Hand-over note, after the visit to the mapping software team

They sell navigation software and need a small wheeled robot chassis to develop and show it on: a lidar SLAM test vehicle that their own engineers drive, open up and rearrange. They will take 100 a year.

**Use.** Indoors, dry, smooth floors, ramps to 5 degrees. Top speed 1 m/s. It carries 10 kg of test gear on top and must run 2 hours at an average 70 W, computer included. It has to turn round in a 1.5 m corridor.

**Size.** No more than 750 long, 700 wide and 650 mm high, whichever way the wheels point. At most 25 kg without test gear and computer, so that two people can lift it into a car.

**What they supply or prescribe**
- Lidar: 16 channels, 120 mm diameter, 113 high, 1.5 kg, 12 V 10 W. Its foot has a central M6, 13 deep, and four M4, 8 deep, on 56 x 64. It needs a level view all round, with the middle of its window at least 450 mm above the floor. It comes with an interface box, 66 x 74 x 30.
- Mapping computer: 200 x 120 x 100, 3 kg, VESA 75 holes, 12 V at 150 W, CAN. They fit it themselves.

**Safety.** No more than 60 V DC anywhere. A latching emergency stop in plain reach that takes the power off the drive.

**Handling.** They want to add and move sensors with hand tools and without drilling, and to see and reach the electronics.

**Cost.** Aim for 1,000 dollars a vehicle in parts and labour, without lidar and computer.

**Our side.** We are a small equipment builder with metal-cutting, sheet-metal, welding, printing and board-assembly benches. Outside we can buy castings, mouldings, extrusions, coatings and catalogue components.

## Design

**What the floor and the corridor ask**

I size at the limits: 25 kg of vehicle, 10 kg of gear and 3 kg of computer make 38 kg, or 373 N. A 5 degree ramp takes 373 x 0.0872 = 33 N and rolling at 3% another 11 N. Pulling away at 0.5 m/s² adds 19 N, 63 N in all. On a 165 mm wheel that is 63 x 0.0825 = 5.2 N m, or 2.6 N m a side. At 1 m/s the wheel turns at 116 rpm.

The corridor settles the steering. A car layout with a 527 mm wheelbase and 35 degrees of lock turns about a point 527 / tan 35 = 753 mm from its middle. With a 286 mm half width it sweeps over 2 m. Two driven wheels with casters turn on the spot. The farthest point is a caster swung outward, 583 + 67 = 650 mm from the middle of the drive axle, so the circle is 1.30 m.

One caster would always stand level. But gear over a post of the front cross bar, 176 mm off centre, would hang about 135 mm outside the line from caster to drive wheel. Two casters, 500 mm apart, keep it inside. Their price is four wheels on a stiff frame, so the legs must be adjustable in height.

**Drive**

A geared motor with its own wheel, bearings and axle would give a fine encoder and could hold a brake. It also means several made pieces a side, and the 1,000 dollar aim does not leave room for them. I buy 6.5 inch hoverboard hub wheels complete: 36 V, 6 N m lasting and 13 N m peak, against the 2.6 N m needed. They have no brake, and their Hall sensors give only about 90 steps a turn, nearly 6 mm of floor each. The lidar has to correct that.

The 16 mm axle has one flat. A milled 6061 block seats it from above, and an 8 mm S235 plate presses on the flat from below. The flat stands 1 mm proud of the block's foot, so the plate always reaches it. Four M6 at 3 N m give 4 x 3 / (0.2 x 0.006) = 10 kN. On the flat's 4.6 mm half width that holds 46 N m against the 13 N m peak. With half the loaded weight on one wheel, 187 N at 40 mm from the block, the hollow axle sees 7.5 N m, about 23 MPa. Two dowels in each block locate in holes in the lips of the beam's slot and set both axles on one line.

**A frame that can be rearranged**

A welded steel frame is cheap at 100 a year, but every new sensor would need a drill. T-slot section throughout can be rearranged, but weighs 1.8 kg/m. A 28 mm ribbed tube weighs 0.55 kg/m, and catalogue clamps hook on its ribs anywhere. Over the 4.52 m in this frame the difference is 5.7 kg. I plan on 18 kg for the vehicle, and a tally of the pieces comes nearer 20.3 kg. T-slot would take that tally past 25 kg, so tube it is. T-slot stays where flat faces pay: the mast and the two axle beams.

Two lower rails lie 195 mm above the floor, with three cross tubes between them and a fourth between the legs. The tubes are sawn to length. Where a tube ends in a clamp sleeve it sits 20 mm deep, so the sawn length is not critical, and keys in the sleeve close on the ribs to stop twist. The axle beams hang under the two rear cross tubes. With the whole weight on the drive axle, one tube alone would carry 187 N x 138 mm = 26 N m, from the rail's axis to the beam, about 40 MPa at its drilled section. The beam screws pull on nuts inside the tube, so they clamp one wall and don't crush the section.

The gear rides on two 50 x 20 cross bars, on posts 352 mm apart. With 100 N in the middle of one bar, 8.8 N m over skins 18.2 mm apart and at least 1.8 x 50 mm gives 5 MPa, where 6063-T6 yields at 170 MPa or more. Sawn edges would cut a hand that moves gear, so the bars' ends are chamfered 0.5 mm, inside and out. Upper rails tie the bar ends and offer free tube for extra sensors. A short side tube is clamped inside the right one, near the front.

**Keeping the lidar's view clear**

The lidar stands above everything else, with the middle of its window at 511 mm. Its axis is 40 mm behind the mast's, so its front is flush with the mast's front face. A 4 mm bent plate hangs on the mast's front and a corner bracket supports it from behind. The mast's base sits on two short posts. A spine behind the base gives the mast's rear bracket a seat, which braces it fore and aft.

**Electronics in the open**

Dry indoor use and the wish to reach everything speak against an enclosure. A moulded cover with, say, a 10,000 dollar tool would also add 100 dollars a vehicle in the first year. Most of the electronics sit on a 4 mm clear acrylic deck, laser cut. Aluminium sheet would be tougher, but a loose wire or a screw tail could short on it. Acrylic dislikes heat, so the converter stands on spacers and both motor drivers share a 3 mm aluminium heat plate. The computer hangs under the deck on its VESA holes, its 120 mm side lengthwise in the 225 mm between two cross tubes.

The pack is 36 V, 4.4 Ah: 158 Wh, or 2.26 h at 70 W. The 12 V converter gives 15 A; the computer takes 12.5 A and the rest about 1.5 A. The main fuse is 20 A, against 7 A peak for each driver and 5 A for the converter.

The stop button faces up beside the mast. It drops a relay that cuts the drivers' 36 V, while a standby 12 V lets them short the motor phases for braking. The other controls sit on a panel at the left rail.

Wheel leads leave through the hollow axles and rise through a 50 mm grommeted hole in the deck, with in-line plugs for the Hall wires. The lidar's cable drops beside the mast to its interface box, which is tied to the front cross bar.

**Building and opening it**

The lower frame is clamped up first, then axle beams, blocks, wheels and casters. The deck goes on fully equipped, then the switch panel, cross bars, mast and upper rails, and at the end the lidar and its interface box. The legs slide in their clamps to level the wheels. The control board lifts off its hook-and-loop pad. A front cross bar over the battery would have to come off at every battery change, so the bar stands 10 mm ahead of the battery's strap. With the control board and the coiled network lead laid aside and the strap's two screws out, strap and pack lift straight off. A flat spanner holds the nuts under the deck, just ahead of the computer.

**Check against the brief**

- Size: met. 676 of 750 long and 633 of 700 wide with the casters swung out, 564 of 650 high.
- Turning: met, 1.30 m of 1.5 m.
- Mass: 18 kg planned, about 20.3 kg by tally, which leaves 4.7 kg of the 25 for the brakes; to be weighed.
- Speed, ramp and 10 kg of gear: met by calculation (250 W at 6 N m is about 400 rpm, against 116); drive to be tested.
- Two hours: 2.26 h at 70 W before losses; to be tested. Losses and the brakes' coils may together take 158 / 2 - 70 = 9 W. With the computer at its full 150 W the pack lasts under an hour.
- Lidar: height and level view met, as long as the gear stays under 178 mm tall, which the buyer has yet to confirm. Its foot holes must be checked on the first unit before plates are cut.
- Computer: holes and CAN met. Its 12.5 A leaves 2.5 A of the converter's 15 A, so the estimated 1.5 A for the rest has to be measured. Whether the acrylic carries its 3 kg isn't shown: stress and creep must be worked out, with the heat plate warming the deck. The space is met only with spacers of about 6 mm between deck and computer, because the washers of two equipment nuts under the deck reach 0.5 mm into its outline. The model lacks these spacers so far.
- Voltage: met, 42 V of 60 V when full.
- Stop: latching, in reach and off the drive supply; braking to be tested. Standing still on a 5 degree ramp is missed: I expect the stopped vehicle to creep slowly. Switched off it rolls freely, and is parked on the caster pedals. The drive wheels must get spring-applied brakes that close when the drive loses power and together give at least (33 + 19) x 0.0825 = 4.3 N m, to stop the loaded vehicle on that ramp at 0.5 m/s² and hold it. Their fit, mass and price, and the run time with their coils, have to be worked out, and the hub wheels then compared once more with geared motors that can hold a brake.
- Rearranging: met on the tubes with hex keys. The electronics are in view and in reach, the battery included.
- Cost: not costed. Parts and labour, brakes included, must be priced against the 1,000 dollars before release. Bought wheels and clamps, sawn stock, flat and bent sheet and no moulds serve it.

Weak spots still open: the lidar and network leads have no cord grip, and the charge fuse holder hangs in its lead. All three need a clip. The beam and panel screw holes leave only 2.7 mm to the pin holes beside them. The beam screws' heads bear on a slot floor with the section's hollow core behind it. Both places have to be proved at the full 5 N m. With no suspension, an uneven floor can unload one wheel, so the grip left at the foot of a ramp must be worked out.

The model that follows does not yet have the brakes. They hold up its release.

design.py (build123d, millimetres) builds the pieces and their assembly, and ends with product, the parts list, where each made piece names the folder of its shop programs. Its other words: bodies: what moves as one, the first standing still; joins: how the copies of a body hold; joints: a tree, each at 0 in the pose drawn; rolls: how it runs on the floor; cables: drawn only; order: each copy with the way it comes from, and how far; show: about six seconds of the product at work; along: threaded on before the wire is fixed; carries: the load of its use; yearly: how many are made in a year; spec: the ratings, loads, sizes and flows of such a product; drives: what moves each axis; tools: tool points with their payload; tolerances: datums, sizes and fits that matter, by piece. Part 1 of 3:

FILE: design.py
"""Lidar SLAM test chassis: a clamped tube frame on two hub motors and two casters, with a spinning lidar on a mast.

x points to the mast end, y to the left; the origin lies on the floor under the middle of the drive axle.
"""
import math
from functools import cache

from build123d import *


# ---- Screw holes. M6 is tightened to 5 N m, in the bar jaws to 4 and in the axle clamp plates to 3
TAP_DRILL = {4: 3.3, 6: 5, 12: 10.2}
CLEARANCE, M6_COUNTERBORE = {4: 4.5, 6: 6.6}, 11
PITCH = {4: 0.7, 6: 1, 12: 1.75}
LEAD_IN = 0.5

# ---- Frame tube: 28 mm lean tube with four dovetail ribs
TUBE_D, TUBE_CORE_D, TUBE_BORE = 28, 23.4, 20  # core and bore
RIB_FOOT, RIB_HEAD = (10, 3.2), (14.5, 6.8)  # two points on a rib's flank
TUBE_R = TUBE_D / 2

# ---- Frame
RAIL_Y, LOWER_Z, RAIL_REAR = 250, 195, -28
REAR_BAR_X, FRONT_BAR_X, LEG_X = 147, 400, 527  # the front bar stands ahead of the battery, which lifts out past it
LEG_BOTTOM, LEG_LENGTH = 100, 158
UPPER_Y, UPPER_Z, UPPER_REAR, UPPER_LENGTH = 272, 292, -15, 535
SIDE_TUBE_REAR, SIDE_TUBE_LENGTH = 430, 132
POST_Y, MAST_POST_Y = 176, 110
CAP_D, CAP_HEAD = 27, 1.5
CAP_PLUG, CAP_WALL, CAP_BEAD, CAP_BEAD_Z, CAP_SLIT = 9, 1.2, 0.25, -7, 2  # four springy fingers with a bead
PLUG_FLANGE, PLUG_SEAT, PLUG_LENGTH = 2, 14, 21  # post plugs and caster inserts
INSERT_LENGTH, CASTER_THREAD = 32, 12
KNURL_D = TUBE_BORE + 0.08  # as turned: the knurl raises its crests to 20.4
BARREL_D, BARREL_LENGTH, BARREL_HANDLE = 19.5, 24, 5  # nuts inside the tube, so that a screw clamps one wall only
BARREL_PIN, BARREL_PIN_AT, BARREL_PIN_HOLE = (3, 10), 7.5, 3.5  # a spring pin through the rib keeps each nut behind its hole

# ---- Tee clamp of the tube system: two halves hook on the rib of one tube and close round the end of another
TEE_D, TEE_REACH, TEE_SLIT, TEE_NOSE, TEE_LAND = 34, 55, 0.5, 17.5, 12
TEE_SCREW_X, TEE_TUBE_X = 27.5, 35
TEE_BOSS_D, TEE_SEAT_Z, TEE_POCKET_D = 13, 10, 11
TEE_DRAFT, HOOK_RELIEF, MITRE_GAP = 3, 0.3, 0.4
TEE_KEY_X, TEE_KEY_FLANK = (37, 52), 5.2  # keys in the sleeve close on the flanks of the tube's ribs, so that it cannot twist

# ---- Cross bars and their joints
BAR_W, BAR_H, BAR_LENGTH = 50, 20, 460
BAR_WALL, BAR_FLOOR = 1.8, 2.5  # four chambers
TONGUE_W, TONGUE_H, TONGUE_START, TONGUE_LENGTH, TONGUE_PLAY = 20, 10, 19, 90, 0.4
TONGUE_Z = BAR_FLOOR + (TONGUE_H - BAR_H) / 2
JAW_TOP, JAW_BOTTOM, JAW_REACH, JAW_SCREW_X, JAW_HEEL = 12, 17, 41, 28, 7
PARALLEL_PITCH, PARALLEL_X, PARALLEL_LENGTH, PARALLEL_TOP, PARALLEL_SCREWS = 50, 480, 75, 10.5, 40
PARALLEL_SEAT = 4.5

# ---- 40 series T-slot section, slot 8
PROFILE, SLOT_W, SLOT_LIP, SLOT_DEPTH, SLOT_WIDE, SLOT_KNEE, SLOT_FLOOR = 40, 8.2, 3.5, 12.5, 20, 7.8, 10.6
PROFILE_CORE_D, CORNER_HOLE_D, CORNER_HOLE_AT = 6.8, 7, 14.7
MAST_FOOT, MAST_LENGTH, MAST_BASE_LENGTH, SPINE_LENGTH = 292, 150, 300, 75
BRACKET_W, BRACKET_LEG, BRACKET_RIB = 36, 5, 3
T_NUT, T_NUT_BALL = (18, 15, 6), 4  # for slot 8; a sprung ball on the slot's floor keeps it where it is pushed

# ---- Axle mounts
BEAM_Y, BEAM_REAR, BEAM_LENGTH = 112, -45, 210
BLOCK_W, BLOCK_EARS, BLOCK_EAR_H, BLOCK_EAR_SCREW, BLOCK_FOOT, BLOCK_WINDOW = 46, 84, 14, 34, 5.5, 24
CLAMP_T, CLAMP_SCREWS, CLAMP_TAP = 8, (30, 22), 17
BLOCK_DOWEL, BLOCK_DOWEL_AT, BLOCK_DOWEL_OUT, BEAM_DOWEL_HOLE = (4, 10), (38, 7.5), 3, 4.2  # two dowels in the slot's lips set both axles on one line

# ---- Hub motor wheel, the 6.5 inch hoverboard type, bought complete; z runs outward along the axle from the middle of the tyre
WHEEL_D, WHEEL_W, WHEEL_Y, SPOKE_ANGLE = 165, 50, 172, 46
TYRE_W, TYRE_SHOULDER, TREAD_BLOCKS, TREAD_DEPTH = 48, 9, 40, 2
TYRE_SEAT_D = 134
RIM_D, RIM_FLANGE, RIM_RING = 139, 4, 5
SPOKES, SPOKE_W, SPOKE_RIB, SPOKE_START, SPOKE_DEPTH, SPOKE_CORNER = 5, 17, 3.5, 21, 1.5, 2.2
HUB_RINGS = (31, 24, 14, 8)
COVER_SCREWS, COVER_PCD, COVER_BOSS_D, COVER_BOSS_END = 6, 126, 44, -37
AXLE_D, AXLE_END, AXLE_BORE, AXLE_FLAT, AXLE_FLAT_END = 16, -82, 8, 6.5, -39  # the hoverboard axle: 16 with one flat, hollow for the leads
AXLE_R = AXLE_D / 2 - 0.02
STATOR_D, STACK, AIR_GAP = 104, 25, 0.6
PHASE_WIRES, HALL_RIBBON_X = (-0.6, 2.1), 2.4  # in the axle's bore: the phases' x and pitch, and the ribbon's x
AXLE_Z = WHEEL_D / 2
SHELL_END = RIM_FLANGE - WHEEL_W / 2

# ---- Caster, 3 inch, with an M12 stem
CASTER_D, CASTER_W, CASTER_TRAIL, CASTER_HUB_D = 75, 30, 29, 54
FORK_GAP, FORK_T, FORK_TOP, RACE_D, CASTER_AXLE_D = 34, 2.5, 85, 38, 8
CASTER_ANGLES = {-1: -71, 1: -38}
CASTER_TOP = LEG_BOTTOM - PLUG_FLANGE

# ---- Lidar, bought as a sealed unit; z runs up from its foot
LIDAR_D, LIDAR_Z, LIDAR_BASE_H, WINDOW_H, LIDAR_CAP_H = 120, 451, 29, 62, 22
WINDOW_D, LIDAR_PLUG_Z, SOCKET_SEAT_D = 119, 17, 20  # M12 x 1 connector
PLATE_T, PLATE_BEND, PLATE_SIZE, PLATE_LEG, PLATE_MAST_SCREWS, LIDAR_SCREWS = 4, 5, (80, 84), 56, (-21, -45), (56, 64)
LIDAR_TAP = {4: 8, 6: 13}  # depths of the threads in its foot
WINDOW_BORE, SCAN_HEAD_D, SCAN_SPINDLE, SCAN_PLAY = 115, 100, (15, 15), 0.1
LIDAR_X = LEG_X - PROFILE

# ---- Deck and equipment
DECK_T, DECK_REAR, DECK_FRONT, DECK_HALF, DECK_SPACER, DECK_SCREW_Y = 4, -15, 545, 222, 4, 143
DECK_POST_NOTCH, DECK_MAST_NOTCH, DECK_CABLE_HOLE = (80, 154), (475, 46), (60, -15, 50)
DECK_CORNER_NOTCH = (15, 208)  # for the key on the rear clamps
BATTERY, BATTERY_AT, BATTERY_WRAP, BATTERY_LEADS_X = (132, 104, 58), (296, 10), 1, -46
CELL_D, CELL_LENGTH, CELL_ROWS = 18.4, 65, (7, 6, 7)
SHEET_T, STRAP_W, STRAP_X, STRAP_FOOT, STRAP_PAD = 1.5, 30, 344, 22, 2
PACK_PLAY, STRAP_TAB, PACK_STOP = 1, (50, 42), (60, 18, 27)  # the pack's stops: the strap's tab (width, lowest z), the heat plate's lip (width, height, y)
HOOK_PAD = (44, 28, 2)  # under the control board's bracket
BOARD_T, STANDOFF_D, STANDOFF_H = 1.6, 4.2, 6
CONTROL_BOARD, CONTROL_HOLES, CONTROL_AT, CONTROL_LEAN, CONTROL_FOOT = (46, 96), ((-18, 14), (18, 14), (-18, 90), (18, 90)), (284, -34), 35, 32
BOX, BOX_AT, BOX_TURN, BOX_EAR = (66, 74, 30), (400, 70), 15, (16, 112, 2)
TIE_W, TIE_T, TIE_TAIL, TIE_Y = 3.6, 1, 62, (24, 116)
DRIVER_BOARD, DRIVER_HOLES, DRIVER_X, DRIVER_Y = (76, 90), (68, 82), 185, (-72, 28)
DRIVER_PLUGS = {"phases": (-31, 0), "supply": (4, -36), "hall": (-12, 39), "command": (12, 39)}
CONTROL_PLUGS = {"supply": (-7, 91), "stop": (7, 91), "right": (-15.6, 81), "left": (-4.6, 81), "module": (5.4, 81), "imu": (15.4, 81)}
HEAT_PLATE, HEAT_PLATE_T, HEAT_PLATE_SCREWS = (84, 216), 3, (50, 204)
HEAT_PLATE_WINDOWS = {"phases": (10, 20), "supply": (14, 8)}  # under the pins of the drivers' power terminals
CONVERTER, CONVERTER_AT = (74, 74, 32), (78, 76)
IMU, IMU_AT = (28, 34, 12), (112, -56)
PANEL, PANEL_T, PANEL_X, PANEL_BELOW, PANEL_SCREWS = (166, 68), 3, 253, 12, 110  # on the inner side of the left rail
PANEL_HOLES = {"sensor fuse": (62, 12.3), "switch": (22, (30.3, 22.3)), "fuse": (-8, 12.3), "module fuse": (-29, 12.3), "module": (-50, 12.3), "jack": (-70, 8.3)}
PANEL_HOLE_Z = 36  # over the rail's axis
STOP_AT, STOP_W, STOP_HOLE_D = (483, 175, 311), 42, 22.3  # the stop button faces up beside the mast, its head above the rails
STOP_SCREWS_Y, STOP_FOOT = (110, 138), (98, 32)  # on the back of the mast's base
MODULE_AT, MODULE_HOLES = (274, -105), (75, 75)  # VESA 75: the mapping computer is screwed under the deck
RELAY, RELAY_AT = (40, 28, 32), (284, 158)
BATTERY_PLUG, CHARGE_PLUG = (16, 24, 8.2), (10.2, 22, 5.2)  # XT60 and XT30, mated
CHARGE_FUSE = (10, 36, 10)
HALL_PLUG, IMU_PLUG = (7, 20, 5), (11, 22, 7)
TERMINAL, TERMINAL_AT = (64, 22, 16), (262, 112)
DECK_Z = LOWER_Z + TUBE_R + DECK_SPACER
DECK_TOP = DECK_Z + DECK_T

CROSS_X = (0, REAR_BAR_X, FRONT_BAR_X, LEG_X)
BAR_X = (REAR_BAR_X, FRONT_BAR_X)
SIDES = (-1, 1)  # right, left
POST_BOTTOM = LOWER_Z + TEE_TUBE_X
BEAM_Z = LOWER_Z - TUBE_R - PROFILE / 2
BLOCK_TOP = BEAM_Z - PROFILE / 2 - AXLE_Z
UP = (Align.CENTER, Align.CENTER, Align.MIN)
DOWN = (Align.CENTER, Align.CENTER, Align.MAX)

# ---- Half sections of the turned pieces: corners (radius, z), with a chamfer, or a radius if "round" follows
PLUG_OUTSIDE = [(TUBE_CORE_D / 2, 0), (TUBE_CORE_D / 2, PLUG_FLANGE), (KNURL_D / 2, PLUG_FLANGE), (KNURL_D / 2, PLUG_LENGTH, 1)]
PLUG_INSIDE = [(CLEARANCE[6] / 2, 0), (CLEARANCE[6] / 2, PLUG_SEAT), (M6_COUNTERBORE / 2, PLUG_SEAT), (M6_COUNTERBORE / 2, PLUG_LENGTH)]
BARREL_OUTSIDE = [(BARREL_D / 2, -BARREL_LENGTH / 2, 1), (BARREL_D / 2, BARREL_LENGTH / 2, 1)]
INSERT_OUTSIDE = [(CAP_D / 2, 0), (CAP_D / 2, PLUG_FLANGE), (KNURL_D / 2, PLUG_FLANGE), (KNURL_D / 2, INSERT_LENGTH, 1)]


def polar(radius, angle):
    return radius * math.cos(math.radians(angle)), radius * math.sin(math.radians(angle))


def corners_of(size):
    return [(i * size[0] / 2, j * size[1] / 2) for i in SIDES for j in SIDES]


def diagonal(at):
    return [(s * at[0], s * at[1]) for s in SIDES]


def tapped(size, depth, through=False):
    """The room that a tapped hole takes, from z = 0 downward; a blind one is drilled two pitches deeper."""
    with BuildPart() as hole:
        Cylinder(size / 2, depth, align=DOWN)
        if not through:
            Cylinder(TAP_DRILL[size] / 2, depth + 2 * PITCH[size], align=DOWN)
    return hole.part


# ---- Sections
def half_section(outside, inside=()):
    """The face that turns about z. Where the inside stops short of the outside's end, the piece is solid to the axis."""
    inside = list(inside)
    if not inside:
        inside = [(0, outside[0][1]), (0, outside[-1][1])]
    elif inside[-1][1] != outside[-1][1]:
        inside += [(0, inside[-1][1]), (0, outside[-1][1])]
    outline = outside + inside[::-1]
    with BuildSketch(Plane.XZ) as section:
        Polygon(*[corner[:2] for corner in outline], align=None)
        for r, z, size, *is_round in (corner for corner in outline if len(corner) > 2):
            (fillet if is_round else chamfer)(section.vertices().sort_by_distance((r, z, 0))[0], size)
    return section.sketch


def ribbed_outline(core_r):
    with BuildSketch() as outline:
        with PolarLocations(0, 4):
            Polygon((RIB_FOOT[0], -RIB_FOOT[1]), (RIB_HEAD[0], -RIB_HEAD[1]), RIB_HEAD, RIB_FOOT, align=None)
        Circle(TUBE_R, mode=Mode.INTERSECT)
        Circle(core_r)
    return outline.sketch


@cache
def tube_section():
    with BuildSketch() as section:
        add(ribbed_outline(TUBE_CORE_D / 2))
        fillet([v for v in section.vertices() if abs(v.X * v.Y) > 1], 0.5)
        Circle(TUBE_BORE / 2, mode=Mode.SUBTRACT)
    return section.sketch


def hooked_section(back, top, second_tube=None):
    """A jaw that hooks behind a rib of the tube at the origin. Its nose is mitred, to share a groove with the next jaw."""
    nose = [(top + MITRE_GAP, top), (7, 7 - MITRE_GAP), (7, TEE_SLIT)]
    if second_tube:
        back = [(second_tube - x, y) for x, y in nose[::-1]]
    with BuildSketch() as section:
        Polygon(*back, *nose, align=None)
        with Locations([(0, 0), (second_tube, 0)] if second_tube else [(0, 0)]):
            add(ribbed_outline(TUBE_CORE_D / 2 + HOOK_RELIEF), mode=Mode.SUBTRACT)
        fillet([v for v in section.vertices() if 3 < v.Y < 6 and min(v.X, (second_tube or 100) - v.X) < TUBE_R], 0.4)
    return section.sketch


def tee_side_view():
    top = TEE_D / 2 + 1
    return hooked_section([(TEE_REACH, TEE_SLIT), (TEE_REACH - top * math.tan(math.radians(TEE_DRAFT)), top)], top)


TOP_GRIP, BOTTOM_GRIP = TONGUE_H / 2 + TONGUE_Z, TONGUE_H / 2 - TONGUE_Z  # the tongue's faces, from the rail's axis


def bar_jaw_section(height, grip):
    finger = TONGUE_START - 1
    return hooked_section([(finger, TEE_SLIT), (finger, grip + 0.4), (JAW_REACH - JAW_HEEL - 1, grip + 0.4), (JAW_REACH - JAW_HEEL, grip),
                           (JAW_REACH, grip), (JAW_REACH, height - 1), (JAW_REACH - 1, height)], height)


def parallel_section():
    return hooked_section(None, PARALLEL_TOP, PARALLEL_PITCH)


def bar_section():
    chamber = (TONGUE_W + TONGUE_PLAY, TONGUE_H + TONGUE_PLAY)
    side = (BAR_W - chamber[0]) / 2 - 2 * BAR_WALL
    with BuildSketch() as section:
        RectangleRounded(BAR_W, BAR_H, 1)
        with Locations((0, BAR_FLOOR + (chamber[1] - BAR_H) / 2)):
            RectangleRounded(*chamber, 0.4, mode=Mode.SUBTRACT)
        with Locations((0, BAR_H / 2 - BAR_WALL)):
            RectangleRounded(chamber[0], BAR_H - BAR_FLOOR - chamber[1] - 2 * BAR_WALL, 1, align=(Align.CENTER, Align.MAX), mode=Mode.SUBTRACT)
        with GridLocations(chamber[0] + 2 * BAR_WALL + side, 0, 2, 1):
            RectangleRounded(side, BAR_H - 2 * BAR_WALL, 1, mode=Mode.SUBTRACT)
    return section.sketch


@cache
def profile_section():
    face = PROFILE / 2
    flank = [(face + 1, SLOT_W / 2), (face - SLOT_LIP, SLOT_W / 2), (face - SLOT_LIP, SLOT_WIDE / 2), (face - SLOT_KNEE, SLOT_WIDE / 2), (face - SLOT_DEPTH, SLOT_FLOOR / 2)]
    with BuildSketch() as section:
        RectangleRounded(PROFILE, PROFILE, 2)
        with PolarLocations(0, 4):
            Polygon(*flank, *[(x, -y) for x, y in flank[::-1]], align=None, mode=Mode.SUBTRACT)
        Circle(PROFILE_CORE_D / 2, mode=Mode.SUBTRACT)
        with GridLocations(2 * CORNER_HOLE_AT, 2 * CORNER_HOLE_AT, 2, 2):
            Circle(CORNER_HOLE_D / 2, mode=Mode.SUBTRACT)
    return section.sketch


def bent_section(plane, middle_line, thickness, radius):
    """The edge of a bent sheet, from the corners of its middle line and the inside radius."""
    with BuildSketch(plane) as section:
        with BuildLine():
            FilletPolyline(*middle_line, radius=radius + thickness / 2)
        trace(line_width=thickness)
    return section.sketch.clean()


# ---- Frame
def tube(length, holes=(), nut_holes=()):
    """Along z from 0. holes (z, diameter) go through two ribs, along y; nut_holes only through the rib toward -y."""
    with BuildPart() as part:
        extrude(tube_section(), length)
        for some, align in ((holes, Align.CENTER), (nut_holes, UP)):
            for z, diameter in some:
                with Locations(Plane.XZ.location * Pos(0, z)):
                    Cylinder(diameter / 2, TUBE_D + 2, align=align, mode=Mode.SUBTRACT)
    return part.part


CROSS_HALF = RAIL_Y - TEE_TUBE_X
DECK_HOLES = [(CROSS_HALF + s * DECK_SCREW_Y, CLEARANCE[4]) for s in SIDES]
BARREL_HOLES = ((0, CLEARANCE[6]), (BARREL_PIN_AT, BARREL_PIN[0]))  # for a nut's screw and, further in, its pin
BEAM_HOLES = [(CROSS_HALF + s * (BEAM_Y - inward), diameter) for inward, diameter in BARREL_HOLES for s in SIDES]
RAIL_HOLES = [(PANEL_X + s * (PANEL_SCREWS / 2 - inward) - RAIL_REAR, diameter) for inward, diameter in BARREL_HOLES for s in SIDES]


def make_lower_rail():
    """Both rails are drilled for the switch panel, so that either fits either side."""
    return tube(LEG_X - TEE_TUBE_X - RAIL_REAR, nut_holes=RAIL_HOLES)


def make_upper_rail():
    return tube(UPPER_LENGTH)


def make_side_tube():
    return tube(SIDE_TUBE_LENGTH)


def make_rear_cross_tube():
    return tube(2 * CROSS_HALF, DECK_HOLES, BEAM_HOLES)


def make_front_cross_tube():
    return tube(2 * CROSS_HALF, DECK_HOLES)


def make_leg():
    return tube(LEG_LENGTH)


def make_bar_post():
    return tube(UPPER_Z - BAR_H / 2 - PLUG_FLANGE - POST_BOTTOM)


def make_mast_post():
    return tube(MAST_FOOT - PROFILE - PLUG_FLANGE - POST_BOTTOM)


TEE_LEAN = math.tan(math.radians(TEE_DRAFT))


def tee_keys():
    start, end = TEE_KEY_X
    with BuildPart() as keys:
        with BuildSketch(Plane.YZ) as section:
            with Locations([(s * (TEE_KEY_FLANK + TUBE_R / 2), TEE_KEY_FLANK + TUBE_R / 2) for s in SIDES]):
                Rectangle(TUBE_R, TUBE_R)
            Circle(TUBE_CORE_D / 2 + HOOK_RELIEF, mode=Mode.SUBTRACT)
            fillet(section.vertices().sort_by_distance((0, 0, 0))[:4], 0.5)
        extrude(amount=TEE_REACH)
        with BuildSketch(Plane.XZ):
            Polygon((start + TUBE_R * TEE_LEAN, 0), (end - TUBE_R * TEE_LEAN, 0), (end, TUBE_R), (start, TUBE_R), align=None)
        extrude(amount=TEE_D, both=True, mode=Mode.INTERSECT)
    return keys.part


def tee_room():
    """The room inside a clamp half: the sleeve's bore, less the screw's boss and the keys."""
    with BuildPart() as room:
        with BuildSketch(Plane.XZ):
            Polygon((TEE_NOSE - TEE_LEAN, -1), (TEE_REACH + 2, -1), (TEE_REACH + 2, TEE_D), (TEE_NOSE + TEE_D * TEE_LEAN, TEE_D), align=None)
        extrude(amount=TEE_D, both=True)
        Cylinder(TUBE_R, 3 * TEE_REACH, rotation=(0, 90, 0), mode=Mode.INTERSECT)
        with Locations((TEE_SCREW_X, 0, TEE_SLIT)):
            Cone(TEE_BOSS_D / 2, TEE_BOSS_D / 2 + TUBE_R * TEE_LEAN, TUBE_R, align=UP, mode=Mode.SUBTRACT)
        fillet([edge for edge in room.edges() if edge.center().Z > TUBE_R - 3 and edge.center().X < TEE_TUBE_X], 0.5)
        add(tee_keys(), mode=Mode.SUBTRACT)
        fillet([edge for edge in room.edges(Select.NEW) if edge.geom_type == GeomType.LINE], 0.5)
    return room.part


def tee_half(hole_d):
    with BuildPart() as part:
        extrude(Plane.XZ * tee_side_view(), TEE_D, both=True)
        with BuildSketch(Plane.YZ):
            Circle(TEE_D / 2)
            Rectangle(TEE_D, TEE_LAND)
        extrude(amount=TEE_REACH, mode=Mode.INTERSECT)
        add(tee_room(), mode=Mode.SUBTRACT)
        with Locations((TEE_SCREW_X, 0, TEE_SEAT_Z)):
            Cone(TEE_POCKET_D / 2, TEE_POCKET_D / 2 + TEE_SEAT_Z * TEE_LEAN, TEE_SEAT_Z, align=UP, mode=Mode.SUBTRACT)
        fillet(part.edges().filter_by_position(Axis.Z, TEE_SEAT_Z - 0.01, TEE_SEAT_Z + 0.01).filter_by(GeomType.CIRCLE), 0.5)
        with Locations((TEE_SCREW_X, 0, TEE_SEAT_Z)):
            Hole(hole_d / 2)
    return part.part


def make_tee_front_half():
    return tee_half(CLEARANCE[6])


def make_tee_back_half():
    return tee_half(6)


def cap_slits():
    with BuildPart() as slits:
        for plane in (Plane.XZ, Plane.YZ):
            with BuildSketch(plane) as slit:
                with Locations((0, -1)):
                    Trapezoid(CAP_SLIT + 0.6, CAP_PLUG, 88, align=(Align.CENTER, Align.MAX))
                fillet(slit.vertices().group_by(Axis.Y)[-1], 0.6)
            extrude(amount=TUBE_R, both=True)
    return slits.part


def make_tube_cap():
    r = TUBE_BORE / 2
    outside = [(r - 0.6, -CAP_PLUG), (r + CAP_BEAD, CAP_BEAD_Z), (r + CAP_BEAD, CAP_BEAD_Z + 0.6), (r - 0.3, CAP_BEAD_Z + 2.2, 2, "round"), (r - 0.3, 0, 0.35, "round"),
               (CAP_D / 2, 0), (CAP_D / 2, CAP_HEAD, 0.8, "round")]
    with BuildPart() as part:
        revolve(half_section(outside, [(r - CAP_WALL, -CAP_PLUG), (r - CAP_WALL - 0.2, 0, 0.6, "round")]), Axis.Z)
        add(cap_slits(), mode=Mode.SUBTRACT)
    return part.part


def make_post_plug():
    with BuildPart() as part:
        revolve(half_section(PLUG_OUTSIDE, PLUG_INSIDE), Axis.Z)
    return part.part


def make_barrel_nut():
    """Its M6 thread and the hole for its pin run along y; the M4 in its end takes the rod that holds it until the pin is in."""
    with BuildPart() as part:
        revolve(half_section(BARREL_OUTSIDE), Axis.Z)
        with Locations(Plane.XZ):
            Hole(3)
            with Locations((0, -BARREL_PIN_AT)):
                Hole(BARREL_PIN_HOLE / 2)
        with Locations((0, 0, BARREL_LENGTH / 2)):
            add(tapped(4, BARREL_HANDLE), mode=Mode.SUBTRACT)
    return part.part


def make_caster_insert():
    with BuildPart() as part:
        revolve(half_section(INSERT_OUTSIDE), Axis.Z)
        Cylinder(CASTER_THREAD / 2, INSERT_LENGTH, align=UP, mode=Mode.SUBTRACT)
    return part.part


def make_cross_bar():
    with BuildPart() as part:
        extrude(bar_section(), BAR_LENGTH / 2, both=True)
        chamfer(part.faces().filter_by(Axis.Z).edges(), LEAD_IN)
        with Locations(Plane.XZ.offset(BAR_H / 2)), GridLocations(0, 2 * POST_Y, 1, 2):
            Cylinder(CLEARANCE[6] / 2, BAR_FLOOR + 1, align=DOWN, mode=Mode.SUBTRACT)
    return part.part


def bar_jaw(height, grip, hole_d):
    with BuildPart() as part:
        extrude(bar_jaw_section(height, grip), TONGUE_W / 2, both=True)
        with Locations(Plane.XZ.location * Pos(JAW_SCREW_X, 0)):
            Hole(hole_d / 2)
    return part.part


def make_bar_top_jaw():
    return bar_jaw(JAW_TOP, TOP_GRIP, CLEARANCE[6])


def make_bar_bottom_jaw():
    return bar_jaw(JAW_BOTTOM, BOTTOM_GRIP, 6)


def make_bar_tongue():
    """x counts from the middle of the upper rail."""
    with BuildPart() as part:
        with BuildSketch(Plane.YZ.offset(TONGUE_START)):
            RectangleRounded(TONGUE_W, TONGUE_H, 0.5)
        extrude(amount=TONGUE_LENGTH)
        for x, diameter in ((JAW_SCREW_X, CLEARANCE[6]), (UPPER_Y - POST_Y, 6)):
            with Locations((x, 0)):
                Hole(diameter / 2)
    return part.part


def parallel_jaw(is_tapped):
    with BuildPart() as part:
        extrude(parallel_section(), PARALLEL_LENGTH / 2, both=True)
        with Locations(Plane.XZ.offset(-PARALLEL_TOP).rotated((180, 0, 0)).location * Pos(PARALLEL_PITCH / 2, 0)), GridLocations(0, PARALLEL_SCREWS, 1, 2):
            if is_tapped:
                Hole(3)
            else:
                CounterBoreHole(CLEARANCE[6] / 2, M6_COUNTERBORE / 2, PARALLEL_TOP - PARALLEL_SEAT)
    return part.part


def make_parallel_top_jaw():
    return parallel_jaw(False)


def make_parallel_bottom_jaw():
    return parallel_jaw(True)


# ---- Mast and axle mounts
def profile(length):
    with BuildPart() as part:
        extrude(profile_section(), length)
    return part.part


def make_mast():
    return profile(MAST_LENGTH)


def make_mast_base():
    return profile(MAST_BASE_LENGTH)


def make_mast_spine():
    return profile(SPINE_LENGTH)


BEAM_SCREWS = [x - BEAM_REAR for x in CROSS_X[:2]]
BEAM_DOWELS = [(y, x - BEAM_REAR) for x, y in diagonal(BLOCK_DOWEL_AT)]


def make_axle_beam():
    """The heads of its two screws pass the lips of the slot toward -y, and bear on the slot's floor."""
    with BuildPart() as part:
        add(profile(BEAM_LENGTH))
        with Locations([Plane.XZ.offset(PROFILE / 2).location * Pos(0, z) for z in BEAM_SCREWS]):
            CounterBoreHole(CLEARANCE[6] / 2, M6_COUNTERBORE / 2, SLOT_KNEE)
        with Locations(Plane.XZ.offset(PROFILE / 2)), Locations(BEAM_DOWELS):
            Hole(BEAM_DOWEL_HOLE / 2, SLOT_LIP + 1)
    return part.part


def make_corner_bracket():
    """The corner lies on the y axis; one leg runs along x, the other along z."""
    with BuildPart() as part:
        with BuildSketch(Plane.XZ):
            Polygon((0, 0), (PROFILE, 0), (PROFILE, BRACKET_LEG), (BRACKET_LEG, PROFILE), (0, PROFILE), align=None)
        extrude(amount=BRACKET_W / 2, both=True)
        with Locations((BRACKET_LEG, 0, BRACKET_LEG)):
            Box(PROFILE, BRACKET_W - 2 * BRACKET_RIB, PROFILE, align=(Align.MIN, Align.CENTER, Align.MIN), mode=Mode.SUBTRACT)
        with Locations(Pos(PROFILE / 2, 0, 0), Pos(0, 0, PROFILE / 2) * Rot(0, 90, 0)):
            Cylinder(CLEARANCE[6] / 2, 2 * BRACKET_LEG, mode=Mode.SUBTRACT)
    return part.part


def make_t_nut():
    """z = 0 bears on the slot's lips; x runs along the slot."""
    with BuildPart() as part:
        Box(*T_NUT, align=DOWN)
        Box(T_NUT[0], SLOT_W - 0.4, 2, align=UP)
        with Locations((T_NUT[0] / 2 - 2.5, 0, SLOT_LIP - SLOT_DEPTH + T_NUT_BALL / 2)):
            Sphere(T_NUT_BALL / 2)
        Hole(3)
    return part.part


def lidar_plate_plan():
    with BuildSketch() as plan:
        RectangleRounded(*PLATE_SIZE, 12)
        Rectangle(3 * PROFILE, PROFILE, align=(Align.MIN, Align.CENTER))
        fillet([v for v in plan.vertices() if abs(v.X - PLATE_SIZE[0] / 2) < 0.1 and abs(abs(v.Y) - PROFILE / 2) < 0.1], 4)
        Circle(CLEARANCE[6] / 2, mode=Mode.SUBTRACT)
        with Locations(corners_of(LIDAR_SCREWS)):
            Circle(CLEARANCE[4] / 2, mode=Mode.SUBTRACT)
    return plan.sketch


PLATE_FRONT = LEG_X + PROFILE / 2 - LIDAR_X


def make_lidar_plate():
    """z = 0 is the top; the leg hangs on the front of the mast."""
    leg = PLATE_FRONT + PLATE_T / 2
    with BuildPart() as part:
        extrude(bent_section(Plane.XZ, [(-PLATE_SIZE[0], -PLATE_T / 2), (leg, -PLATE_T / 2), (leg, -PLATE_LEG)], PLATE_T, PLATE_BEND), PLATE_SIZE[1], both=True)
        extrude(lidar_plate_plan(), 2 * PLATE_LEG, both=True, mode=Mode.INTERSECT)
        with Locations([Pos(leg, 0, z) * Rot(0, 90, 0) for z in PLATE_MAST_SCREWS]):
            Cylinder(CLEARANCE[6] / 2, 2 * PLATE_T, mode=Mode.SUBTRACT)
    return part.part


def axle_block_outline(fillet_r=5.5, stock=0):
    with BuildSketch() as outline:
        with Locations((0, BLOCK_TOP + stock)):
            for width, height in ((BLOCK_W, BLOCK_TOP + BLOCK_FOOT), (BLOCK_EARS, BLOCK_EAR_H)):
                Rectangle(width + 2 * stock, height + 2 * stock, align=(Align.CENTER, Align.MAX))
        fillet([v for v in outline.vertices() if abs(v.X) < BLOCK_W / 2 + 1 and 0 < v.Y < BLOCK_TOP - 1], fillet_r)
    return outline.sketch


BLOCK_WINDOW_AT = BLOCK_TOP - BLOCK_WINDOW


def make_axle_block():
    """The axle lies on z; y is up."""
    with BuildPart() as part:
        extrude(axle_block_outline(), PROFILE / 2, both=True)
        Hole(AXLE_D / 2)
        with Locations((0, BLOCK_WINDOW_AT)):
            Hole(BLOCK_WINDOW / 2)
        with Locations(Plane.XZ.offset(BLOCK_FOOT)):
            with Locations(corners_of(CLAMP_SCREWS)):
                add(tapped(6, CLAMP_TAP), mode=Mode.SUBTRACT)
            with GridLocations(2 * BLOCK_EAR_SCREW, 0, 2, 1):
                Hole(CLEARANCE[6] / 2)
        with Locations([Pos(x, BLOCK_TOP, -y) * Rot(-90, 0, 0) for x, y in diagonal(BLOCK_DOWEL_AT)]):
            Hole(BLOCK_DOWEL[0] / 2, BLOCK_EAR_H + 1)
    return part.part


def make_axle_clamp_plate():
    with BuildPart() as part:
        with BuildSketch():
            RectangleRounded(BLOCK_W + 4, PROFILE, 4)
            with Locations(corners_of(CLAMP_SCREWS)):
                Circle(CLEARANCE[6] / 2, mode=Mode.SUBTRACT)
        extrude(amount=CLAMP_T)
    return part.part


# ---- Hub motor wheel
def spoke_pockets():
    """The sunk fields of the wheel's face, between rim, spokes and hub rings."""
    inside_rim = RIM_D / 2 - RIM_RING
    with BuildSketch() as fields:
        Circle(inside_rim)
        Circle(HUB_RINGS[0] / 2, mode=Mode.SUBTRACT)
        with PolarLocations(SPOKE_START + inside_rim / 2, SPOKES):
            RectangleRounded(inside_rim, SPOKE_W, 6, mode=Mode.SUBTRACT)
        with PolarLocations(SPOKE_START + SPOKE_RIB + inside_rim / 2, SPOKES):
            RectangleRounded(inside_rim, SPOKE_W - 2 * SPOKE_RIB, 6 - SPOKE_RIB)
        Circle(inside_rim, mode=Mode.INTERSECT)
        fillet([v for v in fields.vertices() if math.hypot(v.X, v.Y) > inside_rim - 0.1], SPOKE_CORNER)
        Circle(HUB_RINGS[1] / 2)
        Circle(HUB_RINGS[2] / 2, mode=Mode.SUBTRACT)
        Circle(HUB_RINGS[3] / 2)
    return fields.sketch


def make_rotor_shell():
    """The wheel's turning part: the rim with its spoked face, closed on the inner side by its screwed cover."""
    half = WHEEL_W / 2
    outside = [(COVER_BOSS_D / 2, COVER_BOSS_END, 1), (COVER_BOSS_D / 2, -half, 2, "round"), (RIM_D / 2, -half, LEAD_IN), (RIM_D / 2, SHELL_END),
               (TYRE_SEAT_D / 2, SHELL_END), (TYRE_SEAT_D / 2, -SHELL_END), (RIM_D / 2, -SHELL_END), (RIM_D / 2, half, LEAD_IN)]
    with BuildPart() as part:
        revolve(half_section(outside, [(AXLE_D / 2, COVER_BOSS_END), (AXLE_D / 2, 0)]), Axis.Z)
        Cylinder(STATOR_D / 2 + AIR_GAP, STACK + 2 * AIR_GAP, mode=Mode.SUBTRACT)
        extrude(Pos(0, 0, half) * spoke_pockets(), SPOKE_DEPTH, dir=(0, 0, -1), mode=Mode.SUBTRACT)
        cover_screw = screw(4, RIM_FLANGE, True)
        with Locations(Pos(0, 0, -half) * Rot(180, 0, 0)), PolarLocations(COVER_PCD / 2, COVER_SCREWS):
            add(cover_screw)
    return part.part


def make_motor_axle():
    """The wheel's fixed part: the axle with its stator. The flat faces -y, and the leads come out of the bore."""
    outside = [(AXLE_R, AXLE_END, 1), (AXLE_R, -STACK / 2), (STATOR_D / 2, -STACK / 2), (STATOR_D / 2, STACK / 2)]
    with BuildPart() as part:
        revolve(half_section(outside, [(AXLE_BORE / 2, AXLE_END, LEAD_IN), (AXLE_BORE / 2, -STACK / 2)]), Axis.Z)
        with Locations((0, -AXLE_FLAT, AXLE_FLAT_END)):
            Box(AXLE_D, AXLE_D, -AXLE_END, align=(Align.CENTER, Align.MAX, Align.MAX), mode=Mode.SUBTRACT)
    return part.part


def make_tyre():
    r, half = WHEEL_D / 2, TYRE_W / 2
    tread = [(r - 1, -half, TYRE_SHOULDER, "round"), (r, -4), (r, 4), (r - 1, half, TYRE_SHOULDER, "round")]
    seat, lip = TYRE_SEAT_D / 2, RIM_D / 2 + 0.5
    bead = [(lip, -half), (lip, SHELL_END), (seat, SHELL_END), (seat, -SHELL_END), (lip, -SHELL_END), (lip, half)]
    with BuildPart() as part:
        revolve(half_section(tread, bead), Axis.Z)
        for side in SIDES:
            with Locations((0, 0, side * 7)):
                with BuildPart(mode=Mode.PRIVATE) as groove:
                    Cylinder(r + 1, 2)
                    Cylinder(r - TREAD_DEPTH, 2, mode=Mode.SUBTRACT)
                add(groove.part, mode=Mode.SUBTRACT)
            with Locations((0, 0, side * 18)), PolarLocations(r, TREAD_BLOCKS, 90 * side / TREAD_BLOCKS):
                Box(2 * TREAD_DEPTH + 3, 2.5, 18, mode=Mode.SUBTRACT)
    return part.part


# ---- Caster: z = 0 is the floor, and the wheel trails toward +x
def make_caster_stem():
    with BuildPart() as part:
        revolve(half_section([(9, FORK_TOP - 6), (9, FORK_TOP - 4.1), (6, FORK_TOP - 4.1), (6, FORK_TOP + 0.1), (RACE_D / 2, FORK_TOP + 0.1), (RACE_D / 2, FORK_TOP + 4, 2, "round"),
                              (RACE_D / 2 - 3, FORK_TOP + 4), (RACE_D / 2 - 3, CASTER_TOP - 5, 3, "round"), (CASTER_THREAD / 2, CASTER_TOP - 5), (CASTER_THREAD / 2, CASTER_TOP + 25, 1)]), Axis.Z)
        with BuildSketch(Plane.XY.offset(CASTER_TOP)):
            RegularPolygon(12, 6, major_radius=False)
        extrude(amount=-5)
    return part.part


def make_caster_fork():
    axle, wide = (CASTER_TRAIL, CASTER_D / 2), FORK_GAP / 2 + FORK_T
    with BuildPart() as part:
        with BuildSketch(Plane.XZ) as side:
            Polygon((-20, FORK_TOP), (-20, 68), (CASTER_TRAIL - 6, axle[1] - 11), (CASTER_TRAIL + 10, axle[1] - 11), (43, 72), (43, FORK_TOP - 4), (22, FORK_TOP), align=None)
            fillet(side.vertices().group_by(Axis.Y)[0], 8)
        extrude(amount=wide, both=True)
        fillet(part.edges().filter_by(Axis.Z).group_by(Axis.X)[0], 12)
        with Locations((0, 0, FORK_TOP - 7)):
            Box(4 * CASTER_TRAIL, FORK_GAP, FORK_TOP, align=DOWN, mode=Mode.SUBTRACT)
        Cylinder(10, FORK_TOP - 4, align=UP, mode=Mode.SUBTRACT)
        Hole(6.05)
        with Locations(Plane.XZ.location * Pos(axle)):
            Hole(CASTER_AXLE_D / 2)
    return part.part


def make_caster_pedal():
    """The brake stirrup: it sits on the axle and rises behind the leg."""
    axle, inner = (CASTER_TRAIL, CASTER_D / 2), FORK_GAP / 2 + FORK_T
    with BuildPart() as part:
        with BuildSketch(Plane.XZ) as side:
            Polygon((CASTER_TRAIL + 12, axle[1] - 10), (CASTER_TRAIL + 4, 58), (6, 80), (-2, 95), (-27, 93), (-26, 58), (4, axle[1] - 6), align=None)
            fillet(side.vertices(), 9)
        extrude(amount=inner + 5.5, both=True)
        fillet(part.faces().filter_by(Axis.Y).edges(), 3.4)
        with Locations((-21, 0, 0)):
            Box(4 * CASTER_TRAIL, 2 * inner, 2 * CASTER_TOP, align=(Align.MIN, Align.CENTER, Align.MIN), mode=Mode.SUBTRACT)
        Box(4 * CASTER_TRAIL, 2 * inner, 66, align=UP, mode=Mode.SUBTRACT)
        with BuildSketch(Plane.YZ):
            for s in SIDES:
                Polygon((s * (inner + 2), 0), (s * (inner + 2), 48), (s * (inner + 6), 76), (s * (inner + 6), 0), align=None)
        extrude(amount=2 * CASTER_TRAIL, both=True, mode=Mode.SUBTRACT)
        with Locations(Plane.XZ.location * Pos(axle)):
            Hole(CASTER_AXLE_D / 2)
    return part.part


def make_caster_axle():
    grip = FORK_GAP / 2 + FORK_T + 2
    with BuildPart() as part:
        Cylinder(CASTER_AXLE_D / 2, 2 * grip + 12)
        for side in SIDES:
            with BuildSketch(Plane.XY.offset(side * grip)):
                RegularPolygon(6.5, 6, major_radius=False)
            extrude(amount=side * 5)
    return part.part


def make_caster_hub():
    r, half, boss = CASTER_HUB_D / 2, CASTER_W / 2, FORK_GAP / 2 - 0.2
    with BuildPart() as part:
        revolve(half_section([(10, -boss), (10, -half + 4), (r - 6, -half + 4), (r - 5, -half), (r, -half), (r, half), (r - 5, half), (r - 6, half - 4), (10, half - 4), (10, boss)],
                             [(CASTER_AXLE_D / 2 + 0.05, -boss), (CASTER_AXLE_D / 2 + 0.05, boss)]), Axis.Z)
    return part.part


def make_caster_tread():
    half = CASTER_W / 2
    with BuildPart() as part:
        revolve(half_section([(CASTER_D / 2, -half, 9, "round"), (CASTER_D / 2, half, 9, "round")], [(CASTER_HUB_D / 2, -half), (CASTER_HUB_D / 2, half)]), Axis.Z)
    return part.part


# ---- Lidar
LIDAR_PLUG_SEAT = LIDAR_D / 2 - 1.5
LIDAR_HOLES = [(6, (0, 0)), *[(4, at) for at in corners_of(LIDAR_SCREWS)]]  # thread and place


def make_lidar_base():
    """The lidar's fixed part, with the tapped holes of its foot."""
    with BuildPart() as part:
        revolve(half_section([(LIDAR_D / 2, 0, 1), (LIDAR_D / 2, LIDAR_BASE_H)]), Axis.Z)
        with Locations((0, 0, LIDAR_BASE_H)):
            Cylinder(SCAN_SPINDLE[0] / 2, SCAN_SPINDLE[1], align=UP)
        for size, at in LIDAR_HOLES:
            with Locations(Pos(at) * Rot(180, 0, 0)):
                add(tapped(size, LIDAR_TAP[size]), mode=Mode.SUBTRACT)
        with Locations(Pos(-LIDAR_PLUG_SEAT, 0, LIDAR_PLUG_Z) * Rot(0, -90, 0)):
            Cylinder(SOCKET_SEAT_D / 2, 3, align=UP, mode=Mode.SUBTRACT)
    return part.part


def make_lidar_window():
    return ring(WINDOW_BORE, WINDOW_D, WINDOW_H)


def make_lidar_cap():
    with BuildPart() as part:
        revolve(half_section([(LIDAR_D / 2, 0), (LIDAR_D / 2, LIDAR_CAP_H, 4, "round")]), Axis.Z)
    return part.part


def make_lidar_hub():
    """The lidar's turning head, behind the window; z = 0 is the top of the base."""
    bore = SCAN_SPINDLE[0] / 2 + SCAN_PLAY
    with BuildPart() as part:
        revolve(half_section([(SCAN_HEAD_D / 2, 1), (SCAN_HEAD_D / 2, WINDOW_H - 1)], [(bore, 1), (bore, SCAN_SPINDLE[1] + SCAN_PLAY)]), Axis.Z)
    return part.part


def make_lidar_socket():
    """M12 x 1 panel connector with the cable's plug screwed on; z = 0 is its seat."""
    with BuildPart() as part:
        with BuildSketch():
            RegularPolygon(8, 6, major_radius=False)
        extrude(amount=4)
        Cylinder(7.5, 13, align=UP)
        Cylinder(5, 16, align=UP)
    return part.part


# ---- Deck and equipment
HEAT_PLATE_AT = (DRIVER_X, sum(DRIVER_Y) / 2)
STRAP_SCREW_X, STRAP_SCREW_Y = -6, BATTERY[1] / 2 + 16
CONVERTER_SCREWS = [(CONVERTER_AT[0] + s * (CONVERTER[0] / 2 + 7), CONVERTER_AT[1]) for s in SIDES]  # it stands on spacers, so that its heat stays off the acrylic
EQUIPMENT_SCREWS = {  # x, y and the thickness of what each screw holds on the deck
    "heat plate": [(HEAT_PLATE_AT[0] + x, HEAT_PLATE_AT[1] + y, HEAT_PLATE_T) for x, y in corners_of(HEAT_PLATE_SCREWS)],
    "strap": [(STRAP_X + STRAP_SCREW_X, BATTERY_AT[1] + s * STRAP_SCREW_Y, SHEET_T) for s in SIDES],
    "inertial unit": [(IMU_AT[0], IMU_AT[1] + s * (IMU[1] / 2 + 6), 2) for s in SIDES],
    "relay": [(RELAY_AT[0] + s * (RELAY[0] / 2 + 6), RELAY_AT[1], 3) for s in SIDES],
    "terminal": [(TERMINAL_AT[0] + s * (TERMINAL[0] / 2 + 6), TERMINAL_AT[1], 3) for s in SIDES],
}
DECK_SCREWS = [(x, s * DECK_SCREW_Y) for x in CROSS_X for s in SIDES]


def make_deck():
    with BuildPart() as part:
        with BuildSketch() as plan:
            with Locations((DECK_REAR, 0)):
                Rectangle(DECK_FRONT - DECK_REAR, 2 * DECK_HALF, align=(Align.MIN, Align.CENTER))
            with Locations([(x, s * DECK_HALF) for x in BAR_X for s in SIDES]):
                Rectangle(DECK_POST_NOTCH[0], 2 * (DECK_HALF - DECK_POST_NOTCH[1]), mode=Mode.SUBTRACT)
            with Locations([(DECK_FRONT, s * MAST_POST_Y) for s in SIDES]):
                Rectangle(2 * (DECK_FRONT - DECK_MAST_NOTCH[0]), DECK_MAST_NOTCH[1], mode=Mode.SUBTRACT)
            with Locations([(DECK_REAR, s * DECK_HALF) for s in SIDES]):
                Rectangle(2 * (DECK_CORNER_NOTCH[0] - DECK_REAR), 2 * (DECK_HALF - DECK_CORNER_NOTCH[1]), mode=Mode.SUBTRACT)
            fillet(plan.vertices(), 6)
            with Locations(DECK_CABLE_HOLE[:2]):
                Circle(DECK_CABLE_HOLE[2] / 2, mode=Mode.SUBTRACT)
            with Locations(DECK_SCREWS):  # wide, so that the acrylic can grow
                Circle(3, mode=Mode.SUBTRACT)
            with Locations([screw[:2] for screws in EQUIPMENT_SCREWS.values() for screw in screws] + CONVERTER_SCREWS):
                Circle(2.5, mode=Mode.SUBTRACT)
            with Locations(MODULE_AT), Locations(corners_of(MODULE_HOLES)):
                Circle(2.5, mode=Mode.SUBTRACT)
        extrude(amount=DECK_T)
    return part.part


def grommet(hole_d, wall, bore, lip):
    with BuildPart() as part:
        Cylinder(hole_d / 2 + lip, lip, align=UP)
        Cylinder(hole_d / 2 + 0.1 * lip, wall, align=DOWN)
        Hole(bore / 2)
    return part.part


def make_deck_grommet():
    return grommet(DECK_CABLE_HOLE[2], DECK_T + 1, DECK_CABLE_HOLE[2] - 6, 2.5)


def block(size):
    with BuildPart() as part:
        Box(*size, align=UP)
    return part.part


def inline_plug(size):
    """A mated pair along y; one side is bevelled, so that it goes together one way only."""
    with BuildPart() as part:
        Box(*size)
        chamfer(part.edges().filter_by(Axis.Y).group_by(Axis.X)[-1], size[2] / 4)
    return part.part


def make_charge_fuse_holder():
    """Along y; its cap screws off."""
    with BuildPart() as part:
        Cylinder(CHARGE_FUSE[0] / 2, CHARGE_FUSE[1], rotation=(90, 0, 0))
        chamfer(part.edges().filter_by(GeomType.CIRCLE), 2)
    return part.part


def make_battery_wrap():
    with BuildPart() as part:
        for mode, wall in ((Mode.ADD, 0), (Mode.SUBTRACT, BATTERY_WRAP)):
            with BuildSketch(Plane.XZ):
                with Locations((0, BATTERY[2] / 2)):
                    RectangleRounded(BATTERY[0] - 2 * wall, BATTERY[2] - 2 * wall, 5 - wall)
            extrude(amount=BATTERY[1] / 2 - wall, both=True, mode=mode)
        with BuildSketch(Plane.XZ):
            with Locations((BATTERY_LEADS_X, BATTERY[2] / 2)):
                RectangleRounded(22, 30, 6)
        extrude(amount=-BATTERY[1], mode=Mode.SUBTRACT)
    return part.part


CELLS = [((k - (count - 1) / 2) * (CELL_D + 0.1), (row - 1) * 16.1) for row, count in enumerate(CELL_ROWS) for k in range(count)]
HOLDER_T = 5
CELL_START = BATTERY[1] / 2 - BATTERY_WRAP - HOLDER_T
PROTECTION_Y = CELL_LENGTH + HOLDER_T - CELL_START


def make_cell_block():
    """Twenty 18650 cells, welded to nickel strips at both ends."""
    with BuildPart() as part:
        with Locations(CELLS):
            Cylinder(CELL_D / 2, CELL_LENGTH, align=UP)
        with Locations((0, 0, 0), (0, 0, CELL_LENGTH - 0.3)):
            Box((max(CELL_ROWS) - 1) * CELL_D, 2 * CELL_D, 0.3, align=UP)
    return part.part


def make_cell_holder():
    """A plate at each end of the cells, tied by two posts."""
    with BuildPart() as part:
        with BuildSketch(Plane.XY.offset(-HOLDER_T)):
            RectangleRounded(BATTERY[0] - 2 * BATTERY_WRAP + 0.06, BATTERY[2] - 2 * BATTERY_WRAP + 0.06, 5 - BATTERY_WRAP)  # the wrap is shrunk on
        extrude(amount=CELL_LENGTH + 2 * HOLDER_T)
        Box(*BATTERY[::2], CELL_LENGTH, align=UP, mode=Mode.SUBTRACT)
        with GridLocations(BATTERY[0] - 10, 0, 2, 1):
            Cylinder(3, CELL_LENGTH, align=UP)
    return part.part


def make_protection_board():
    with BuildPart() as part:
        Box(110, 48, BOARD_T, align=UP)
        with Locations((0, 0, BOARD_T)):
            Box(70, 36, 8, align=UP)
    return part.part


STRAP_H, STRAP_INSIDE = BATTERY[2] + STRAP_PAD, BATTERY[1] / 2 + 0.5
STRAP_TAB_X = BATTERY_AT[0] + BATTERY[0] / 2 + PACK_PLAY - STRAP_X

def make_battery_strap():
    """A hat over the pack, with a tab bent down over its front."""
    wall, top, tab = STRAP_INSIDE + SHEET_T / 2, STRAP_H + SHEET_T / 2, STRAP_TAB_X + SHEET_T / 2
    half = [(wall + STRAP_FOOT, SHEET_T / 2), (wall, SHEET_T / 2), (wall, top)]
    with BuildPart() as part:
        extrude(bent_section(Plane.YZ, half + [(-y, z) for y, z in half[::-1]], SHEET_T, SHEET_T), STRAP_W / 2, both=True)
        extrude(bent_section(Plane.XZ, [(0, top), (tab, top), (tab, STRAP_TAB[1])], SHEET_T, SHEET_T), STRAP_TAB[0] / 2, both=True)
        with Locations([(STRAP_SCREW_X, s * STRAP_SCREW_Y) for s in SIDES]):
            Hole(CLEARANCE[4] / 2)
    return part.part


def make_strap_pad():
    """Drawn as it is squeezed."""
    return block((STRAP_W - 4, BATTERY[1] - 10, STRAP_PAD))


CONTROL_SEAT = Pos(0, 0, 2 * SHEET_T) * Rot(CONTROL_LEAN, 0, 0) * Pos(0, 0, 2 * SHEET_T)  # outside of the leaning leg, where the bend ends


def make_board_bracket():
    """Folded back over its foot; the middle of the bend lies over the origin."""
    middle = 1.5 * SHEET_T
    apex = (-middle / math.tan(math.radians(CONTROL_LEAN / 2)), SHEET_T / 2)
    reach = polar(CONTROL_BOARD[1] - apex[0], CONTROL_LEAN)
    with BuildPart() as part:
        extrude(bent_section(Plane.YZ, [(CONTROL_FOOT, SHEET_T / 2), apex, (apex[0] + reach[0], apex[1] + reach[1])], SHEET_T, SHEET_T), CONTROL_BOARD[0] / 2, both=True)
        with Locations(CONTROL_SEAT), Locations(list(CONTROL_HOLES)):
            Cylinder(STANDOFF_D / 2, SHEET_T, align=DOWN, mode=Mode.SUBTRACT)
    return part.part


def board(outline, holes):
    with BuildPart() as part:
        extrude(outline, BOARD_T)
        with Locations(list(holes)):
            Hole(1.6)
    return part.part


def make_control_board():
    with BuildSketch() as outline:
        RectangleRounded(*CONTROL_BOARD, 2, align=(Align.CENTER, Align.MIN))
    return board(outline.sketch, CONTROL_HOLES)


def make_motor_driver_board():
    with BuildSketch() as outline:
        RectangleRounded(*DRIVER_BOARD, 2)
    return board(outline.sketch, corners_of(DRIVER_HOLES))


HEAT_PLATE_STANDOFFS = [(x, driver_y - HEAT_PLATE_AT[1] + y) for driver_y in DRIVER_Y for x, y in corners_of(DRIVER_HOLES)]
LIP_X, LIP_Y = BATTERY_AT[0] - BATTERY[0] / 2 - PACK_PLAY - HEAT_PLATE_AT[0], PACK_STOP[2] - HEAT_PLATE_AT[1]
LIP_ROOT = LIP_X - 3 * HEAT_PLATE_T


def heat_plate_plan():
    """The flat part, notched for the lip and its reliefs."""
    with BuildSketch() as plan:
        RectangleRounded(*HEAT_PLATE, 4)
        with Locations((LIP_ROOT, LIP_Y)):
            Rectangle(HEAT_PLATE[0], PACK_STOP[0] + 2 * HEAT_PLATE_T, align=(Align.MIN, Align.CENTER), mode=Mode.SUBTRACT)
        with Locations(corners_of(HEAT_PLATE_SCREWS)):
            Circle(CLEARANCE[4] / 2, mode=Mode.SUBTRACT)
        for name, window in HEAT_PLATE_WINDOWS.items():
            with Locations([(0, y - HEAT_PLATE_AT[1]) for y in DRIVER_Y]), Locations(DRIVER_PLUGS[name]):
                RectangleRounded(*window, 2, mode=Mode.SUBTRACT)
    return plan.sketch


def make_heat_plate():
    """Its lip stands behind the pack."""
    middle, lip = HEAT_PLATE_T / 2, LIP_X - HEAT_PLATE_T / 2
    with BuildPart() as part:
        extrude(heat_plate_plan(), HEAT_PLATE_T)
        extrude(bent_section(Plane.XZ.offset(-LIP_Y), [(LIP_ROOT, middle), (lip, middle), (lip, PACK_STOP[1])], HEAT_PLATE_T, HEAT_PLATE_T), PACK_STOP[0] / 2, both=True)
        with Locations(HEAT_PLATE_STANDOFFS):
            Hole(STANDOFF_D / 2)
    return part.part


def make_thermal_pad():
    """It is squeezed by 0.4 between board and plate."""
    return block((20, 60, STANDOFF_H - HEAT_PLATE_T + 0.4))


def make_switch_panel():
    """y = 0 is the height of the rail's axis; the face z = 0 lies on the rail."""
    with BuildPart() as part:
        with BuildSketch():
            with Locations((0, -PANEL_BELOW)):
                RectangleRounded(*PANEL, 6, align=(Align.CENTER, Align.MIN))
            with GridLocations(PANEL_SCREWS, 0, 2, 1):
                Circle(CLEARANCE[6] / 2, mode=Mode.SUBTRACT)
            for x, size in PANEL_HOLES.values():
                with Locations((x, PANEL_HOLE_Z)):
                    Rectangle(*size, mode=Mode.SUBTRACT) if isinstance(size, tuple) else Circle(size / 2, mode=Mode.SUBTRACT)
        extrude(amount=PANEL_T)
    return part.part


STOP_REACH, STOP_SCREW_Z = LEG_X - PROFILE / 2 - STOP_AT[0], MAST_FOOT - PROFILE / 2 - STOP_AT[2]


def stop_bracket_foot():
    """As seen along x."""
    with BuildSketch() as foot:
        with Locations((STOP_W / 2, STOP_SCREW_Z)):
            RectangleRounded(*STOP_FOOT, 6, align=(Align.MAX, Align.CENTER))
        with Locations([(y - STOP_AT[1], STOP_SCREW_Z) for y in STOP_SCREWS_Y]):
            Circle(CLEARANCE[6] / 2, mode=Mode.SUBTRACT)
    return foot.sketch


def make_stop_bracket():
    """z = 0 is the top, and the button stands on the z axis; the foot lies on the back of the mast's base."""
    leg = STOP_REACH - PANEL_T / 2
    with BuildPart() as part:
        extrude(bent_section(Plane.XZ, [(-STOP_W / 2, -PANEL_T / 2), (leg, -PANEL_T / 2), (leg, STOP_SCREW_Z)], PANEL_T, PANEL_T), STOP_W / 2, both=True)
        fillet(part.edges().filter_by(Axis.Z).group_by(Axis.X)[0], STOP_W / 4)
        extrude(Plane.YZ.offset(STOP_REACH - PANEL_T) * stop_bracket_foot(), PANEL_T)
        Hole(STOP_HOLE_D / 2)
    return part.part


CONTROL_DEPTH = {"stop": 45, "switch": 32, "fuse": 42, "sensor fuse": 42, "module fuse": 42, "module": 16, "jack": 13}


def panel_part(head, neck, behind):
    """A control as it sits in the panel, whose face is z = 0: (diameter, height) of the head, the neck's diameter, and what lies behind."""
    with BuildPart() as part:
        Cylinder(head[0] / 2, head[1], align=UP)
        Cylinder(neck / 2, behind, align=DOWN)
    return part.part


def make_stop_button():
    with BuildPart() as part:
        add(panel_part((29, 4), 22, CONTROL_DEPTH["stop"]))
        Cylinder(9, 12, align=UP)
        with Locations((0, 0, 12)):
            Cylinder(19, 12, align=UP)
        fillet(part.edges().sort_by(Axis.Z)[-1], 8)
    return part.part


def make_fuse_holder():
    return panel_part((15, 10), 12, CONTROL_DEPTH["fuse"])


def make_module_socket():
    return panel_part((15, 8), 12, CONTROL_DEPTH["module"])


def make_charge_jack():
    return panel_part((10, 2), 8, CONTROL_DEPTH["jack"])


def make_main_switch():
    with BuildPart() as part:
        Box(25, 33, 2, align=UP)
        Box(19, 25, 6, align=UP)
        Box(22, 30, 21, align=DOWN)
        Box(12, 16, CONTROL_DEPTH["switch"], align=DOWN)
    return part.part


def flanged_unit(size, flange):
    """A case on a base flange that is longer along x, with a screw hole in each ear: flange is (thickness, width, hole to case)."""
    with BuildPart() as part:
        with BuildSketch():
            RectangleRounded(*size[:2], 2)
        extrude(amount=size[2])
        with BuildSketch():
            RectangleRounded(size[0] + 2 * flange[2] + 11, flange[1], 3)
            with GridLocations(size[0] + 2 * flange[2], 0, 2, 1):
                Circle(CLEARANCE[4] / 2, mode=Mode.SUBTRACT)
        extrude(amount=flange[0])
    return part.part


def make_converter():
    with BuildPart() as part:
        add(flanged_unit(CONVERTER, (3, 30, 7)))
        with Locations((0, 0, CONVERTER[2])), GridLocations(8, 0, 8, 1):
            Box(4, CONVERTER[1], 6, align=DOWN, mode=Mode.SUBTRACT)
    return part.part


def make_drive_relay():
    return flanged_unit(RELAY, (3, 14, 6))


def make_inertial_unit():
    return flanged_unit((IMU[1], IMU[0], IMU[2]), (2, 18, 6))


def make_terminal_block():
    with BuildPart() as part:
        add(flanged_unit(TERMINAL, (3, 16, 6)))
        with Locations((0, 0, TERMINAL[2])), GridLocations(15, 0, 4, 1):
            Box(12, TERMINAL[1], 6, align=DOWN, mode=Mode.SUBTRACT)
        with Locations((-15, 0, TERMINAL[2] - 6)):  # the jumper over poles 1 and 2
            Box(21, 3, 3, align=UP)
    return part.part


def make_interface_box():
    with BuildPart() as part:
        Box(*BOX, align=UP)
        fillet(part.edges().filter_by(Axis.Z), 3)
        Box(*BOX_EAR[:2], 2 * BOX_EAR[2] + TIE_T, align=UP)
        with Locations((0, 0, BOX_EAR[2])), GridLocations(0, BOX_EAR[1] - 17, 1, 2):  # eyes for the cable ties
            Box(BOX_EAR[0], 10, TIE_T + 0.3, align=UP, mode=Mode.SUBTRACT)
    return part.part


def make_box_connector():
    with BuildPart() as part:
        Cylinder(6, 9, align=UP)
        Cylinder(4.5, 13, align=UP)
    return part.part
